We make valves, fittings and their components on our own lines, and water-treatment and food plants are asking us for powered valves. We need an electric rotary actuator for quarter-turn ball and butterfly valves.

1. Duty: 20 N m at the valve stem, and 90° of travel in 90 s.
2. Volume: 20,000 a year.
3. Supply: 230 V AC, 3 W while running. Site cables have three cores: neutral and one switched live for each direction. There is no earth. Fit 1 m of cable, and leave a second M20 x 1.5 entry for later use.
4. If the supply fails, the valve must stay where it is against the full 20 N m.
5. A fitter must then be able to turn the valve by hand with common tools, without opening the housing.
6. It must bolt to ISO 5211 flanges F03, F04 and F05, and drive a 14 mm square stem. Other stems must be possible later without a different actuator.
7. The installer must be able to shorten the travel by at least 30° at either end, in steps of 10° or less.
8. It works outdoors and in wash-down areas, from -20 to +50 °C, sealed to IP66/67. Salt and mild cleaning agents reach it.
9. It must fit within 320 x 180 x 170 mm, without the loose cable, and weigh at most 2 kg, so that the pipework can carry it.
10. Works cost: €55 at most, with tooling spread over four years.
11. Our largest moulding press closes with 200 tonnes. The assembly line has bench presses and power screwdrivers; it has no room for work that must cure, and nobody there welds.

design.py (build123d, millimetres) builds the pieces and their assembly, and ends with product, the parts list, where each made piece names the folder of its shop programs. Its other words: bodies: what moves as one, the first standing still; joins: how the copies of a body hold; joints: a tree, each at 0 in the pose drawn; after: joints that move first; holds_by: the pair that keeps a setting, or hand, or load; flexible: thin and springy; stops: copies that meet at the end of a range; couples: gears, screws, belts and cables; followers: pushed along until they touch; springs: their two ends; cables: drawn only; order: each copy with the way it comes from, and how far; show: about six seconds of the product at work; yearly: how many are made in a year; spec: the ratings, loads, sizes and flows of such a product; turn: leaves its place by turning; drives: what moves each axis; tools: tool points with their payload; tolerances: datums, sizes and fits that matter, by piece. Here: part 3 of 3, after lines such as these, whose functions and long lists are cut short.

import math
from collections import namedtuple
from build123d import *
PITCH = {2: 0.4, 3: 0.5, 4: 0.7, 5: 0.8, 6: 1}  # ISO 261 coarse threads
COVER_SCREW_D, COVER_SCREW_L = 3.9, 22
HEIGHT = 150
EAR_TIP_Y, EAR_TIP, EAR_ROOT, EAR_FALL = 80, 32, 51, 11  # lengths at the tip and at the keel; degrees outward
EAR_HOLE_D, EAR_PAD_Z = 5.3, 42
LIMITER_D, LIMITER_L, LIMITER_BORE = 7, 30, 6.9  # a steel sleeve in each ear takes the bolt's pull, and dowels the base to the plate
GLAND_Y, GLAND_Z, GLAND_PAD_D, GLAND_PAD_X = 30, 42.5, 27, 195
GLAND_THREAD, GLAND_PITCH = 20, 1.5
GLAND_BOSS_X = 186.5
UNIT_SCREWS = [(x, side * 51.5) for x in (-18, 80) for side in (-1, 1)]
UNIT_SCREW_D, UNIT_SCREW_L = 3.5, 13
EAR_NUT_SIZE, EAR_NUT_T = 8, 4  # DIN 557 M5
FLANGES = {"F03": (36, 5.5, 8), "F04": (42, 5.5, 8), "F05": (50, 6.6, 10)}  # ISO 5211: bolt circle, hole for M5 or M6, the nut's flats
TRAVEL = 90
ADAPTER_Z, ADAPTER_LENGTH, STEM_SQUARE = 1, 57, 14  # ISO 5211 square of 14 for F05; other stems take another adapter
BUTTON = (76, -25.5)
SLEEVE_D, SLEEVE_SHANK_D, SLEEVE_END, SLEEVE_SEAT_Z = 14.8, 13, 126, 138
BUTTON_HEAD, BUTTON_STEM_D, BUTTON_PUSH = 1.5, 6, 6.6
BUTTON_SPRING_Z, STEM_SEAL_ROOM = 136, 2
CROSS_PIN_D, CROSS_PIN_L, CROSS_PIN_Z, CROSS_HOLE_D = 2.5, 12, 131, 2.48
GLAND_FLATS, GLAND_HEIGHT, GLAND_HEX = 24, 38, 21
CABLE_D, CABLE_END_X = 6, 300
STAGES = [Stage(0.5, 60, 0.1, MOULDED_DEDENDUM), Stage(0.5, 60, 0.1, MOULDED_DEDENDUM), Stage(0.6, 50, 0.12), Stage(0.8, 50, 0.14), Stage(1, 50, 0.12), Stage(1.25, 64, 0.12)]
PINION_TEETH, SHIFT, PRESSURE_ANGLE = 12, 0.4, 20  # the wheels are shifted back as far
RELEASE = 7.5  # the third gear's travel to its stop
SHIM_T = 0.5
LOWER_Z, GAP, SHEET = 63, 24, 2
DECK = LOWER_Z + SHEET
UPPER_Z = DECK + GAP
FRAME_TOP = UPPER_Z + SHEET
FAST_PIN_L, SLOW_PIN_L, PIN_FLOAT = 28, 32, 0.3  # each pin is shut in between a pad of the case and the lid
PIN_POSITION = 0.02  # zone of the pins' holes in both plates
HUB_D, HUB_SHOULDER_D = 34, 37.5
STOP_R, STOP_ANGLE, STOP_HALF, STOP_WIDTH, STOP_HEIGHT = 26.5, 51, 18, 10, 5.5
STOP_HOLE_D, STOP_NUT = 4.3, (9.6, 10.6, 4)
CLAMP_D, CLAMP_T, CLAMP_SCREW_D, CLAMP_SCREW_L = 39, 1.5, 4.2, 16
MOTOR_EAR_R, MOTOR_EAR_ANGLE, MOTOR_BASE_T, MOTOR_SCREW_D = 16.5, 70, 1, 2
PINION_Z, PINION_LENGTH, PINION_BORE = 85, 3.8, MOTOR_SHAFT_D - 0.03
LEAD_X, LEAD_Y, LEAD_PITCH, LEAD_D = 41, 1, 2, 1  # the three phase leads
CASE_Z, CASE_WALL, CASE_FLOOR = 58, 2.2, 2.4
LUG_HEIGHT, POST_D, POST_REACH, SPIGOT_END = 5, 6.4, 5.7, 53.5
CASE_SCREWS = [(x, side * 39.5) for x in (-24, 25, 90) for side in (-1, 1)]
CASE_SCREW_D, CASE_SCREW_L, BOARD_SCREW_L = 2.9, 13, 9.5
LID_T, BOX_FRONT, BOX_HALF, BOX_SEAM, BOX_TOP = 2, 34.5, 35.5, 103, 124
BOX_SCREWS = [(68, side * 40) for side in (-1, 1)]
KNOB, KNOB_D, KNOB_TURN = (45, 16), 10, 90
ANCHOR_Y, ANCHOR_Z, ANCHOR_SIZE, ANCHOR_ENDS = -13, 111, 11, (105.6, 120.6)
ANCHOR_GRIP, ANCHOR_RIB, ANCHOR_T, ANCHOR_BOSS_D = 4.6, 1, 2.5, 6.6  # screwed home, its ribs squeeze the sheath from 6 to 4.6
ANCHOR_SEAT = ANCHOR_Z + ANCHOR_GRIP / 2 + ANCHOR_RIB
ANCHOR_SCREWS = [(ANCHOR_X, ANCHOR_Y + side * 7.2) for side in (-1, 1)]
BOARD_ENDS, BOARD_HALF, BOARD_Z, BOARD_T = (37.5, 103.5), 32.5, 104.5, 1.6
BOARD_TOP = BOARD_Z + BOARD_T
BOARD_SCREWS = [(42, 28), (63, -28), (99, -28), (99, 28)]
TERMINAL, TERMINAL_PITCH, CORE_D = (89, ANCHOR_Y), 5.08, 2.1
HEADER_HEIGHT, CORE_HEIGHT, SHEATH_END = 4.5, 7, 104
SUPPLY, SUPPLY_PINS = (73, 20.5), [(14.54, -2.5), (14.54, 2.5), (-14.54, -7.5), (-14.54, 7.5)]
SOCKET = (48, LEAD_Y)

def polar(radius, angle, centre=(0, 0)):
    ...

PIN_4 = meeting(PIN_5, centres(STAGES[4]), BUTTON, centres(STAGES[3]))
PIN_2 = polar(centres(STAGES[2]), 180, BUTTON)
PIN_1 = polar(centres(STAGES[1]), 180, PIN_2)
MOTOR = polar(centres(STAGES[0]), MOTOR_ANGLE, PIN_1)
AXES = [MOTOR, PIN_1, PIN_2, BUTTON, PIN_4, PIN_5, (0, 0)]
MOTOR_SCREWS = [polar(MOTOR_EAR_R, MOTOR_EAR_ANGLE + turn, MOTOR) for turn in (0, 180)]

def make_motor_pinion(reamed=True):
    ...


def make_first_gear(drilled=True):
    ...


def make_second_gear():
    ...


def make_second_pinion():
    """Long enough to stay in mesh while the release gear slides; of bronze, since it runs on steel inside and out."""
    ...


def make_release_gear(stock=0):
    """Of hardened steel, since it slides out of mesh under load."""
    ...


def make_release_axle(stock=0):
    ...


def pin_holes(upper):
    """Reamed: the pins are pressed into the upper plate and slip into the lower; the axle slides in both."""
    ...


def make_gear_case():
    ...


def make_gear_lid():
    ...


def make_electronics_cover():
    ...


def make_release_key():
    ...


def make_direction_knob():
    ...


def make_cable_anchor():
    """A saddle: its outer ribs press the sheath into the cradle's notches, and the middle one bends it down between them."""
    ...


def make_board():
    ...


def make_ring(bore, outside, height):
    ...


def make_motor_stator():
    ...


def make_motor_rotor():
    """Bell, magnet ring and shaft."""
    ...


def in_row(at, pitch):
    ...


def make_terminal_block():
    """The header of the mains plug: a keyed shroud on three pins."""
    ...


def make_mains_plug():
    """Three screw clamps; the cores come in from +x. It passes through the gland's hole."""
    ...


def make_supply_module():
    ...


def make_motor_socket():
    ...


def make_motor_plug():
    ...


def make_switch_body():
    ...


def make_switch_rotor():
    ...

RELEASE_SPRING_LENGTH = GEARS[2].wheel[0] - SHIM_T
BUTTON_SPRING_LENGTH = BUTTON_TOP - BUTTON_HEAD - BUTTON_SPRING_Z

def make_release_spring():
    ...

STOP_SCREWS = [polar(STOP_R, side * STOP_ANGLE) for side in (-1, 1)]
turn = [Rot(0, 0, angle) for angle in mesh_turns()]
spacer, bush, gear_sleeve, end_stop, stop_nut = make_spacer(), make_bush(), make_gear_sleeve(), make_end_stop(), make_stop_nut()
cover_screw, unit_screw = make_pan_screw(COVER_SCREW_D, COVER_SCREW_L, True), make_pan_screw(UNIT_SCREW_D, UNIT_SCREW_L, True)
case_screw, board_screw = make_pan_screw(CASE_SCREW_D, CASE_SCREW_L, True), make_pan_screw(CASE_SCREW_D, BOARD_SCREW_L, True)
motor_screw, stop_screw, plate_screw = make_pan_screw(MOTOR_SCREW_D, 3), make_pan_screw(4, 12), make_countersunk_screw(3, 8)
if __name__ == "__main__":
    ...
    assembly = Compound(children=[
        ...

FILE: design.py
        Pos(*BUTTON, DECK) * turn[3] * make_release_gear(),  # Release gear-1
        Pos(*PIN_2, DECK) * turn[2] * make_second_gear(),  # Second gear-1
        Pos(*PIN_2, DECK) * turn[2] * make_second_pinion(),  # Second pinion-1
        Pos(*PIN_1, DECK) * turn[1] * make_first_gear(),  # First gear-1
        Pos(*MOTOR, PINION_Z) * turn[0] * make_motor_pinion(),  # Motor pinion-1
        Pos(*MOTOR, FRAME_TOP) * make_motor_stator(),  # Motor stator-1
        Pos(*MOTOR, FRAME_TOP) * make_motor_rotor(),  # Motor rotor-1
        *[Pos(*at, FRAME_TOP + MOTOR_BASE_T) * motor_screw for at in MOTOR_SCREWS],  # Motor screw
        Pos(*BUTTON) * make_release_axle(),  # Release axle-1
        Pos(*BUTTON, DECK) * make_release_spring(),  # Release spring-1
        Pos(*BUTTON, DECK + RELEASE_SPRING_LENGTH) * make_ring(3, 6, SHIM_T),  # Shim-1
        Pos(*BUTTON) * make_release_key(),  # Release key-1
        *[Pos(0, 0, FRAME_TOP) * Rot(0, 0, side * STOP_ANGLE) * end_stop for side in (-1, 1)],  # End stop
        *[Rot(0, 0, side * STOP_ANGLE) * Pos(STOP_R, 0, UPPER_Z - STOP_NUT[2]) * stop_nut for side in (-1, 1)],  # Stop nut
        *[Pos(*at, FRAME_TOP + STOP_HEIGHT) * stop_screw for at in STOP_SCREWS],  # Stop screw
        Location() * make_gear_case(),  # Gear case-1
        Location() * make_gear_lid(),  # Gear lid-1
        Location() * make_electronics_cover(),  # Electronics cover-1
        *[Pos(*at, FRAME_TOP + (LID_T if at[0] > 0 else 0)) * case_screw for at in CASE_SCREWS],  # Case screw
        *[Pos(*at, CASE_Z + LUG_HEIGHT) * unit_screw for at in UNIT_SCREWS],  # Unit screw
        Pos(0, 0, BOARD_Z) * make_board(),  # Board-1
        *[Pos(*at, BOARD_TOP) * board_screw for at in BOARD_SCREWS],  # Board screw
        *[Pos(*at, BOX_SEAM + LID_T) * board_screw for at in BOX_SCREWS],  # Box screw
        Pos(*TERMINAL, BOARD_TOP) * make_terminal_block(),  # Terminal block-1
        Pos(*TERMINAL, BOARD_TOP) * make_mains_plug(),  # Mains plug-1
        Pos(*SUPPLY, BOARD_TOP) * make_supply_module(),  # Supply module-1
        Pos(*SOCKET, BOARD_TOP) * make_motor_socket(),  # Motor socket-1
        Pos(*SOCKET, BOARD_TOP) * make_motor_plug(),  # Motor plug-1
        Pos(*KNOB, BOARD_TOP) * make_switch_body(),  # Switch body-1
        Pos(*KNOB, BOARD_TOP) * make_switch_rotor(),  # Switch rotor-1
        Pos(*KNOB) * make_direction_knob(),  # Direction knob-1
        Location() * make_cable_anchor(),  # Cable anchor-1
        *[Pos(*at, ANCHOR_SEAT + ANCHOR_T) * board_screw for at in ANCHOR_SCREWS],  # Anchor screw
    ])

UP, DOWN, REARWARD, FORWARD = [0, 0, 1], [0, 0, -1], [1, 0, 0], [-1, 0, 0]
GREY, ORANGE, BLACK, DARK = "#9b9fa2 plastic", "#e6701f plastic", "#1f1e1e plastic", "#3b3533 plastic"
MOTOR_NAME = "brushless DC outrunner motor 28 x 10.5, 12 V, 2 W, 1600 rpm, 6.9 mN m at 0.23 A, 24 ohm between leads, detent torque 2.2 to 2.6 mN m, sensorless, knurled shaft 2.5"
GLAND_NAME = "cable gland M20 x 1.5 with reducing seal, cable 5 to 9 mm, nylon, IP68"
SWITCH_NAME = "rotary changeover switch 10 x 10, two positions with detents, 24 V 0.1 A"
PLUG_NAME = "keyed wire-to-board connector, 3 poles, 2 mm pitch, 2 A"
MAINS_PLUG_NAME = "keyed pluggable terminal block, 3 ways at 5.08 mm, 300 V, 10 A"
AXIS_NAMES = ["motor", "first gear", "second gear", "release gear", "fourth gear", "fifth gear", "output"]
PINIONS = ["Motor pinion-1", "First gear-1", "Second pinion-1", "Release gear-1", "Fourth gear-1", "Fifth gear-1"]
WHEELS = ["First gear-1", "Second gear-1", "Release gear-1", "Fourth gear-1", "Fifth gear-1", "Output sector-1"]


def made(name, material, finish, **more):
    return {name: {"folder": name.lower().replace(" ", "_"), "material": material, "finish": finish, **more}}


def stainless(name):
    return {"bought": name, "material": "stainless steel 316", "finish": "stainless steel"}


def o_ring(size):
    return {"bought": f"ORING {size}", "material": "rubber EPDM", "finish": "black rubber"}


def copies(name, count):
    return [f"{name}-{k + 1}" for k in range(count)]


def put(names, way=UP, travel=40):
    return {"put": [names] if isinstance(names, str) else names, "from": way, "travel": travel}


def pin_pattern(upper):
    """A plate's drawing: the pins' holes lie in close zones from its inner face and two of them. They are all bored and reamed in one set-up."""
    seats = [(at, d) for at, d in pin_holes(upper) if at != BUTTON]
    middle = lambda at: [*at, SHEET / 2]
    return {"datums": [[*polar(HUB_D, 0), 0 if upper else SHEET], middle(PIN_4), middle(PIN_1)], "features": [{"at": middle(at), "d": d, "size": "H7", "position": PIN_POSITION} for at, d in seats]}


def core(k):
    """A core of the mains cable, from the end of its sheath to its clamp in the plug."""
    x, y = in_row(TERMINAL, TERMINAL_PITCH)[k]
    start, z = [SHEATH_END, ANCHOR_Y + (k - 1) * 1.5, ANCHOR_Z + (1.2 if k == 1 else -0.6)], BOARD_TOP + CORE_HEIGHT
    return [["frame", start, FORWARD], ["frame", [x + 3.5, y, z], FORWARD], ["frame", [x - 1, y, z], FORWARD]]


def phase(k):
    """A motor lead, up through the board's notch and over into the plug."""
    x, y = in_row(SOCKET, LEAD_PITCH)[k]
    bend = BOARD_TOP + 8
    return [["frame", [LEAD_X, y, FRAME_TOP + MOTOR_BASE_T], UP], ["frame", [LEAD_X, y, bend], UP], ["frame", [(LEAD_X + x) / 2, y, bend + (x - LEAD_X) / 2], REARWARD], ["frame", [x, y, bend], DOWN], ["frame", [x, y, BOARD_TOP + 5.5], DOWN]]


product = {
    "name": "Rotary valve actuator, 20 N m, IP66/67",
    "yearly": 20000,
    "pieces": {
        **made("Base", "PP", GREY),
        **made("Cover", "PP", ORANGE),
        **made("Gasket", "rubber EPDM", "black rubber"),
        **made("Mounting plate", "PA6-GF30", GREY),
        **made("Nut plate", "sintered stainless steel", "blackened steel"),
        **made("Button sleeve", "acetal (POM)", DARK),
        **made("Button", "acetal (POM)", DARK),
        **made("Button spring", "stainless steel 304", "stainless steel"),
        **made("Hollow shaft", "PA6-GF30", BLACK),
        **made("Stem adapter", "aluminium 6061-T6", "black anodised aluminium"),
        **made("Output sector", "sintered steel", "dark steel"),
        **made("Stop arm", "steel C45", "zinc steel"),
        **made("Clamp", "stainless steel 316", "stainless steel"),
        **made("Lower plate", "galvanised steel DX51D", "zinc steel"),
        **made("Upper plate", "galvanised steel DX51D", "zinc steel"),
        **made("Spacer", "cold-heading steel C10C", "zinc steel", set=True),
        **made("Bush", "acetal (POM)", "white plastic"),
        **made("Fifth gear", "sintered steel", "dark steel"),
        **made("Fourth gear", "sintered steel", "dark steel"),
        **made("Gear sleeve", "acetal (POM)", "white plastic"),
        **made("Release gear", "sintered steel", "dark steel"),
        **made("Second gear", "acetal (POM)", "white plastic"),
        **made("Second pinion", "phosphor bronze", "bronze"),
        **made("First gear", "acetal (POM)", "white plastic"),
        **made("Motor pinion", "PA6", "#e4dcc0 plastic"),
        **made("Release axle", "case-hardening steel 16MnCr5", "steel"),
        **made("Release spring", "stainless steel 304", "stainless steel"),
        **made("Release key", "PC-ABS V0", BLACK),
        **made("End stop", "sintered steel", "dark steel"),
        **made("Stop nut", "steel DC01", "zinc steel"),
        **made("Gear case", "PC-ABS V0", "#6d7174 plastic"),
        **made("Gear lid", "PC-ABS V0", "#6d7174 plastic"),
        **made("Electronics cover", "PC-ABS V0", ORANGE),
        **made("Direction knob", "PC-ABS V0", BLACK),
        **made("Cable anchor", "PA6 V0", BLACK),
        **made("Board", "FR4", "green"),
        "Cover screw": stainless(f"TAPPING {COVER_SCREW_D}x{COVER_SCREW_L}"),
        "Plate screw": stainless("ISO10642 M3x8"),
        "Ear bolt": stainless("ISO4017 M5x40"),
        "Ear washer": stainless("ISO7089 M5"),
        "Ear sleeve": stainless(f"compression limiter for M5, {LIMITER_D} x {EAR_HOLE_D} x {LIMITER_L}, stainless"),
        "Ear nut": {**stainless(f"square nut DIN 557 M5, {EAR_NUT_SIZE} x {EAR_NUT_SIZE} x {EAR_NUT_T}, stainless"), "threads": [{"male": False, "d": 5, "pitch": PITCH[5], "from": [0, 0, 0], "to": [0, 0, EAR_NUT_T]}]},
        "Clamp screw": stainless(f"TAPPING {CLAMP_SCREW_D}x{CLAMP_SCREW_L}"),
        "Unit screw": stainless(f"TAPPING {UNIT_SCREW_D}x{UNIT_SCREW_L}"),
        "Case screw": {"bought": f"TAPPING {CASE_SCREW_D}x{CASE_SCREW_L}"},
        "Board screw": {"bought": f"TAPPING {CASE_SCREW_D}x{BOARD_SCREW_L}"},
        "Box screw": {"bought": f"TAPPING {CASE_SCREW_D}x{BOARD_SCREW_L}"},
        "Anchor screw": {"bought": f"TAPPING {CASE_SCREW_D}x{BOARD_SCREW_L}"},
        "Motor screw": {"bought": f"ISO7045 M{MOTOR_SCREW_D}x3"},
        "Stop screw": {"bought": "ISO7045 M4x12"},
        "Fast pin": {"bought": f"hardened dowel pin 2.5 m6 x {FAST_PIN_L}, steel, DIN 6325", "material": "hardened steel", "finish": "steel"},
        "Slow pin": {"bought": f"hardened dowel pin 4 m6 x {SLOW_PIN_L}, steel, DIN 6325", "material": "hardened steel", "finish": "steel"},
        "Cross pin": stainless(f"coiled spring pin ISO 8751 {CROSS_PIN_D} x {CROSS_PIN_L}, light duty, stainless"),

        "Sleeve clip": {**stainless(f"push-on retaining clip for a plain shaft of {SLEEVE_SHANK_D}, stainless spring steel"), "flexible": True},
        "Shim": {"bought": "shim ring 3 x 6 x 0.5, steel, DIN 988", "material": "steel", "finish": "steel"},
        "Button washer": stainless("shim washer 6.4 x 9 x 0.5, stainless"),
        "Button seal": o_ring("5.7x1.5"),
        "Sleeve seal": o_ring("14.5x1.5"),
        "Shaft seal": o_ring("29.5x4.5"),
        "Adapter ring": o_ring("22x1.5"),
        "Gland": {"bought": GLAND_NAME, "material": "pa6", "finish": BLACK, "grams": 13, "threads": [{"male": True, "d": GLAND_THREAD, "pitch": GLAND_PITCH, "from": [0, 0, 1], "to": [0, 0, -8]}]},
        "Gland seal": {"bought": GLAND_NAME, "material": "rubber EPDM", "finish": "black rubber", "grams": 1.5},
        "Gland ring": {"bought": GLAND_NAME, "material": "rubber EPDM", "finish": "black rubber", "grams": 0.2},
        "Gland plug": {"bought": "blanking plug for cable glands, 7 mm, nylon", "material": "pa6", "finish": BLACK, "grams": 0.7},
        "Motor stator": {"bought": MOTOR_NAME, "material": "steel and copper", "finish": "copper", "grams": 18},
        "Motor rotor": {"bought": MOTOR_NAME, "material": "steel", "finish": "steel", "grams": 12},
        "Terminal block": {"bought": MAINS_PLUG_NAME + ", header", "material": "pa66", "finish": "green plastic", "grams": 1},
        "Mains plug": {"bought": MAINS_PLUG_NAME + ", plug", "material": "pa66", "finish": "green plastic", "grams": 3},
        "Supply module": {"bought": "isolated AC-DC module HLK-PM12, 85 to 265 V to 12 V, 3 W", "material": "potted plastic", "finish": BLACK, "grams": 20},
        "Motor socket": {"bought": PLUG_NAME + ", header", "material": "pa66", "finish": "white plastic", "grams": 0.2},
        "Motor plug": {"bought": PLUG_NAME + ", plug", "material": "pa66", "finish": "white plastic", "grams": 0.2},
        "Switch body": {"bought": SWITCH_NAME, "material": "pa66", "finish": BLACK, "grams": 0.7},
        "Switch rotor": {"bought": SWITCH_NAME, "material": "acetal", "finish": "white plastic", "grams": 0.1},
    },
    "bodies": {
        "frame": ["Base-1"],
        "output": ["Output sector-1", "Hollow shaft-1", "Stem adapter-1", "Adapter ring-1", "Stop arm-1", "Clamp-1", "Clamp screw-1"],
        "motor": ["Motor rotor-1", "Motor pinion-1"],
        "first gear": ["First gear-1"],
        "second gear": ["Second pinion-1", "Second gear-1"],
        "release gear": ["Release gear-1", "Shim-1"],
        "fourth gear": ["Fourth gear-1"],
        "fifth gear": ["Fifth gear-1"],
        "release": ["Release axle-1", "Release key-1"],
        "button": ["Button-1", "Cross pin-1"],
        "knob": ["Direction knob-1", "Switch rotor-1"],
    },
    "joins": [
        *[[spacer, plate, "stake"] for spacer in copies("Spacer", 4) for plate in ("Lower plate-1", "Upper plate-1")],
        *[[pin, "Upper plate-1", "press"] for pin in (*copies("Fast pin", 2), *copies("Slow pin", 2))],
        ["Motor pinion-1", "Motor rotor-1", "press"],  # on the shaft's knurl, which is drawn plain
        ["Second gear-1", "Second pinion-1", "press"],  # the press centres it, and the toothed bore carries the torque
        ["Adapter ring-1", "Hollow shaft-1", "press"],  # some 30 N of grip for 0.3 N of adapter; a hand pulls it out
        ["Bush-1", "Lower plate-1", "snap"],
        ["Bush-2", "Upper plate-1", "snap"],
        *[[sleeve, "Base-1", "press"] for sleeve in copies("Ear sleeve", 2)],
        ["Sleeve clip-1", "Button sleeve-1", "clamp"],
        ["Cross pin-1", "Button-1", "press"],  # the pin springs in by 0.2, and is drawn as fitted
        ["Gland plug-1", "Gland seal-2", "press"],  # the gland's nut squeezes the seal round it
        ["Motor plug-1", "Motor socket-1", "press"],  # held by its contacts and a friction lock
        ["Mains plug-1", "Terminal block-1", "press"],  # held by its contacts and a friction lock
        *[[part, "Board-1", "solder"] for part in ("Terminal block-1", "Supply module-1", "Motor socket-1", "Switch body-1")],
    ],
    "joints": [
        {"name": "output", "type": "hinge", "on": "frame", "moves": "output", "at": [0, 0, DECK], "axis": UP, "range": [0, TRAVEL]},
        {"name": "release", "type": "slide", "on": "frame", "moves": "release", "at": [*BUTTON, UPPER_Z], "axis": DOWN, "range": [0, RELEASE]},
        *[{"name": name, "type": "hinge", "on": "release" if at == BUTTON else "frame", "moves": name, "at": [*at, FRAME_TOP if at == MOTOR else DECK + GAP / 2], "axis": UP} for name, at in zip(AXIS_NAMES[:6], AXES)],
        {"name": "button", "type": "turn-slide", "on": "frame", "moves": "button", "at": [*BUTTON, SLEEVE_SEAT_Z], "axis": DOWN, "range": {"slide": [0, BUTTON_PUSH], "turn": [0, 90]}, "after": {"button.slide": BUTTON_PUSH}},
        {"name": "direction", "type": "hinge", "on": "frame", "moves": "knob", "at": [*KNOB, BOARD_TOP + 3], "axis": UP, "range": [0, KNOB_TURN], "holds_by": ["Switch rotor-1", "Switch body-1"]},
    ],
    "stops": [
        {"joint": "output", "at": 0, "between": ["Stop arm-1", "End stop-2"]},
        {"joint": "output", "at": TRAVEL, "between": ["Stop arm-1", "End stop-1"]},
        {"joint": "release", "at": 0, "between": ["Release axle-1", "Upper plate-1"]},
        {"joint": "release", "at": RELEASE, "between": ["Release axle-1", "Gear case-1"]},
        {"joint": "button.slide", "at": 0, "between": ["Cross pin-1", "Button sleeve-1"]},
        {"joint": "button.slide", "at": BUTTON_PUSH, "between": ["Button-1", "Button sleeve-1"]},
    ],
    "couples": [{"follows": AXIS_NAMES[k], "drive": AXIS_NAMES[k + 1], "ratio": -STAGES[k].wheel / PINION_TEETH, "between": [PINIONS[k], WHEELS[k]]} for k in reversed(range(len(STAGES)))],
    "followers": [{"joint": "release", "between": ["Release key-1", "Button-1"], "toward": -1}],
    "springs": [
        {"copy": "Release spring-1", "from": ["frame", [*BUTTON, DECK]], "to": ["release gear", [*BUTTON, DECK + RELEASE_SPRING_LENGTH]]},
        {"copy": "Button spring-1", "from": ["frame", [*BUTTON, BUTTON_SPRING_Z]], "to": ["button", [*BUTTON, BUTTON_SPRING_Z + BUTTON_SPRING_LENGTH]]},
    ],
    # Every tooth, pin and bush is greased for life (PAO with PTFE, -40 to 120 C; silicone grease on the EPDM seals), for a friction of 0.1.
    # 20 N m then asks 3.2 mN m of the motor (3.9 when cold), and at most 6.5 to start cold against its detent. The driver's 0.23 A gives 6.9 mN m for that start.
    # Once running, the controller caps the duty at 4.2 mN m, or 26 N m, and cuts off when the speed sags; the rotor's run-on brings that to 30 N m at a stop.
    # Unpowered, 20 N m comes back to the rotor as 1.3 to 1.5 mN m, or 2.1 without friction, and the motor's detent of at least 2.2 holds it.
    "drives": [{"joint": "output", "by": ["Motor stator-1", "Motor rotor-1"], "rated": 20, "peak": 26, "speed": 1, "brake": False}],
    "tools": [{"on": "Stem adapter-1", "at": [0, 0, ADAPTER_Z], "payload_kg": 0}],
    # Mains, 100 to 240 V AC, 7 VA, class II: blue core 1 is neutral; brown core 2 and white core 3 each feed the supply module
    #   through a keyed plug, a fusible resistor and a diode. An optocoupler senses each on one half wave only, so that an open core's
    #   capacitive pick-up can't light it. There is no stop button: with neither live, the drive stands.
    #   A reservoir of 10 uF behind the diodes carries the module over the half wave that they block.
    # 12 V, 0.25 A, isolated, from the supply module: the three-phase driver, which feeds the motor by three leads and a keyed plug.
    #   At its limit of 0.23 A and full speed the motor needs 5 V against its back EMF and 5.5 V across its winding.
    # 3.3 V, 5 mA, from a regulator on the 12 V rail: the controller, which reads both optocouplers, the direction switch and the driver's speed signal.
    # There is no brake and no encoder.
    "cables": [  # the mains cable is a metre long, and only its first 65 mm outside the gland are drawn
        {"d": CABLE_D, "finish": "black rubber", "through": [
            ["frame", [CABLE_END_X, -GLAND_Y, GLAND_Z - 2], FORWARD],
            ["frame", [GLAND_PAD_X + GLAND_HEIGHT, -GLAND_Y, GLAND_Z], FORWARD],
            ["frame", [GLAND_BOSS_X - 3, -GLAND_Y, GLAND_Z], FORWARD],
            ["frame", [(GLAND_BOSS_X + ANCHOR_ENDS[1]) / 2, (ANCHOR_Y - GLAND_Y) / 2, (GLAND_Z + ANCHOR_Z) / 2], [0, 0.25, 1]],
            ["frame", [ANCHOR_ENDS[1] + 3, ANCHOR_Y, ANCHOR_Z], FORWARD],
            ["frame", [SHEATH_END, ANCHOR_Y, ANCHOR_Z], FORWARD]]},
        *[{"d": CORE_D, "finish": f"{colour} plastic", "through": core(k)} for k, colour in enumerate(("brown", "white", "blue"))],
        *[{"d": LEAD_D, "finish": f"{colour} plastic", "through": phase(k)} for k, colour in enumerate(("red", "yellow", "black"))],
    ],
    "order": [
        put("Base-1"),
        put(copies("Ear sleeve", 2), DOWN),
        put("Shaft seal-1"),
        {"group": "unit", "steps": [
            put("Gear case-1"),
            # The gearbox is built upside down on its upper plate and greased: the release gear, shim and free spring then stand on their axle.
            {"group": "gearbox", "steps": [
                put("Upper plate-1"),
                put(copies("End stop", 2)),
                put(copies("Stop nut", 2), DOWN),
                put(copies("Stop screw", 2)),
                put([*copies("Spacer", 4), *copies("Fast pin", 2), *copies("Slow pin", 2), "Bush-2"], DOWN),
                *[put(name, DOWN) for name in ("First gear-1", "Fourth gear-1", "Release axle-1", "Release gear-1", "Shim-1", "Release spring-1", "Gear sleeve-2", "Fifth gear-1", "Gear sleeve-1")],
                {"group": "second gear", "steps": [put("Second pinion-1"), put("Second gear-1", DOWN)]},
                put("@second gear", DOWN),
                put("Output sector-1", DOWN),
                {"group": "closing plate", "steps": [put("Lower plate-1"), put("Bush-1")]},
                put("@closing plate", DOWN),
                {"group": "motor", "steps": [put(["Motor stator-1", "Motor rotor-1"]), put("Motor pinion-1", DOWN)]},
                put("@motor"),
                put(copies("Motor screw", 2))]},
            put("@gearbox", travel=50),
            put("Gear lid-1"),
            put(copies("Case screw", 6)),
            {"group": "board", "steps": [put("Board-1"), put(["Terminal block-1", "Supply module-1", "Motor socket-1"]), put(["Switch body-1", "Switch rotor-1"])]},
            put("@board"),
            put(copies("Board screw", 4)),
            put("Motor plug-1")]},
        put("@unit", travel=60),
        put(copies("Unit screw", 4), travel=60),
        # The cable comes with its plug and its gland on it. The plug goes in through the gland's hole, and the cable is laid into its cradle from above.
        put(["Gland-1", "Gland seal-1", "Gland ring-1"], REARWARD),
        put(["Gland-2", "Gland seal-2", "Gland ring-2"], REARWARD),
        put("Gland plug-1", REARWARD),
        put(["Mains plug-1", "Cable anchor-1", "Release key-1", "Direction knob-1"]),
        put(copies("Anchor screw", 2)),
        put("Electronics cover-1"),
        put(copies("Box screw", 2)),
        put("Stop arm-1"),  # against its stop, it clocks the sector for the shaft's master spline
        put("Hollow shaft-1", DOWN, 90),
        put("Clamp-1"),
        put("Clamp screw-1"),
        {"group": "adapter", "steps": [put("Stem adapter-1"), put("Adapter ring-1")]},
        put("@adapter", DOWN, 60),
        {"group": "plate", "steps": [put("Mounting plate-1"), put("Nut plate-1"), put(copies("Plate screw", 2), DOWN)]},
        put("@plate", DOWN),
        put(copies("Ear nut", 2), DOWN),
        put(copies("Ear washer", 2)),
        put(copies("Ear bolt", 2), travel=50),
        {"group": "hood", "steps": [
            put("Cover-1"),
            {"group": "push button", "steps": [put("Button sleeve-1"), put("Sleeve seal-1", DOWN), put("Button seal-1"), put("Button washer-1"), put("Button spring-1"), put("Button-1"), put("Cross pin-1", REARWARD, 20)]},
            put("@push button"),
            put("Sleeve clip-1", DOWN),
            put("Gasket-1", DOWN)]},
        put("@hood", travel=70),
        put(copies("Cover screw", 6), travel=80),
    ],
    "show": [
        {"move": {"output": TRAVEL}, "seconds": 2.5, "steady": True},
        {"move": {"output": 0}, "seconds": 2.5, "steady": True},
        {"move": {"button.slide": BUTTON_PUSH}, "seconds": 0.4},
        {"move": {"button.turn": 90}, "seconds": 0.5},
        {"move": {"button.turn": 0}, "seconds": 0.5},
        {"move": {"button.slide": 0}, "seconds": 0.4},
    ],
    "tolerances": {"Upper plate": pin_pattern(True), "Lower plate": pin_pattern(False)},
    "spec": {
        "size": [None, 2 * EAR_TIP_Y, HEIGHT],
        "grams": 1800,
        "volts": 230,
        "watts": 3,
        "ip": 67,  # and IP66
        "mates": [["Nut plate-1", f"PCD {circle}"] for circle, _, _ in FLANGES.values()],
        "loads": [{"joint": "output", "newton_metres": 20}],
    },
}
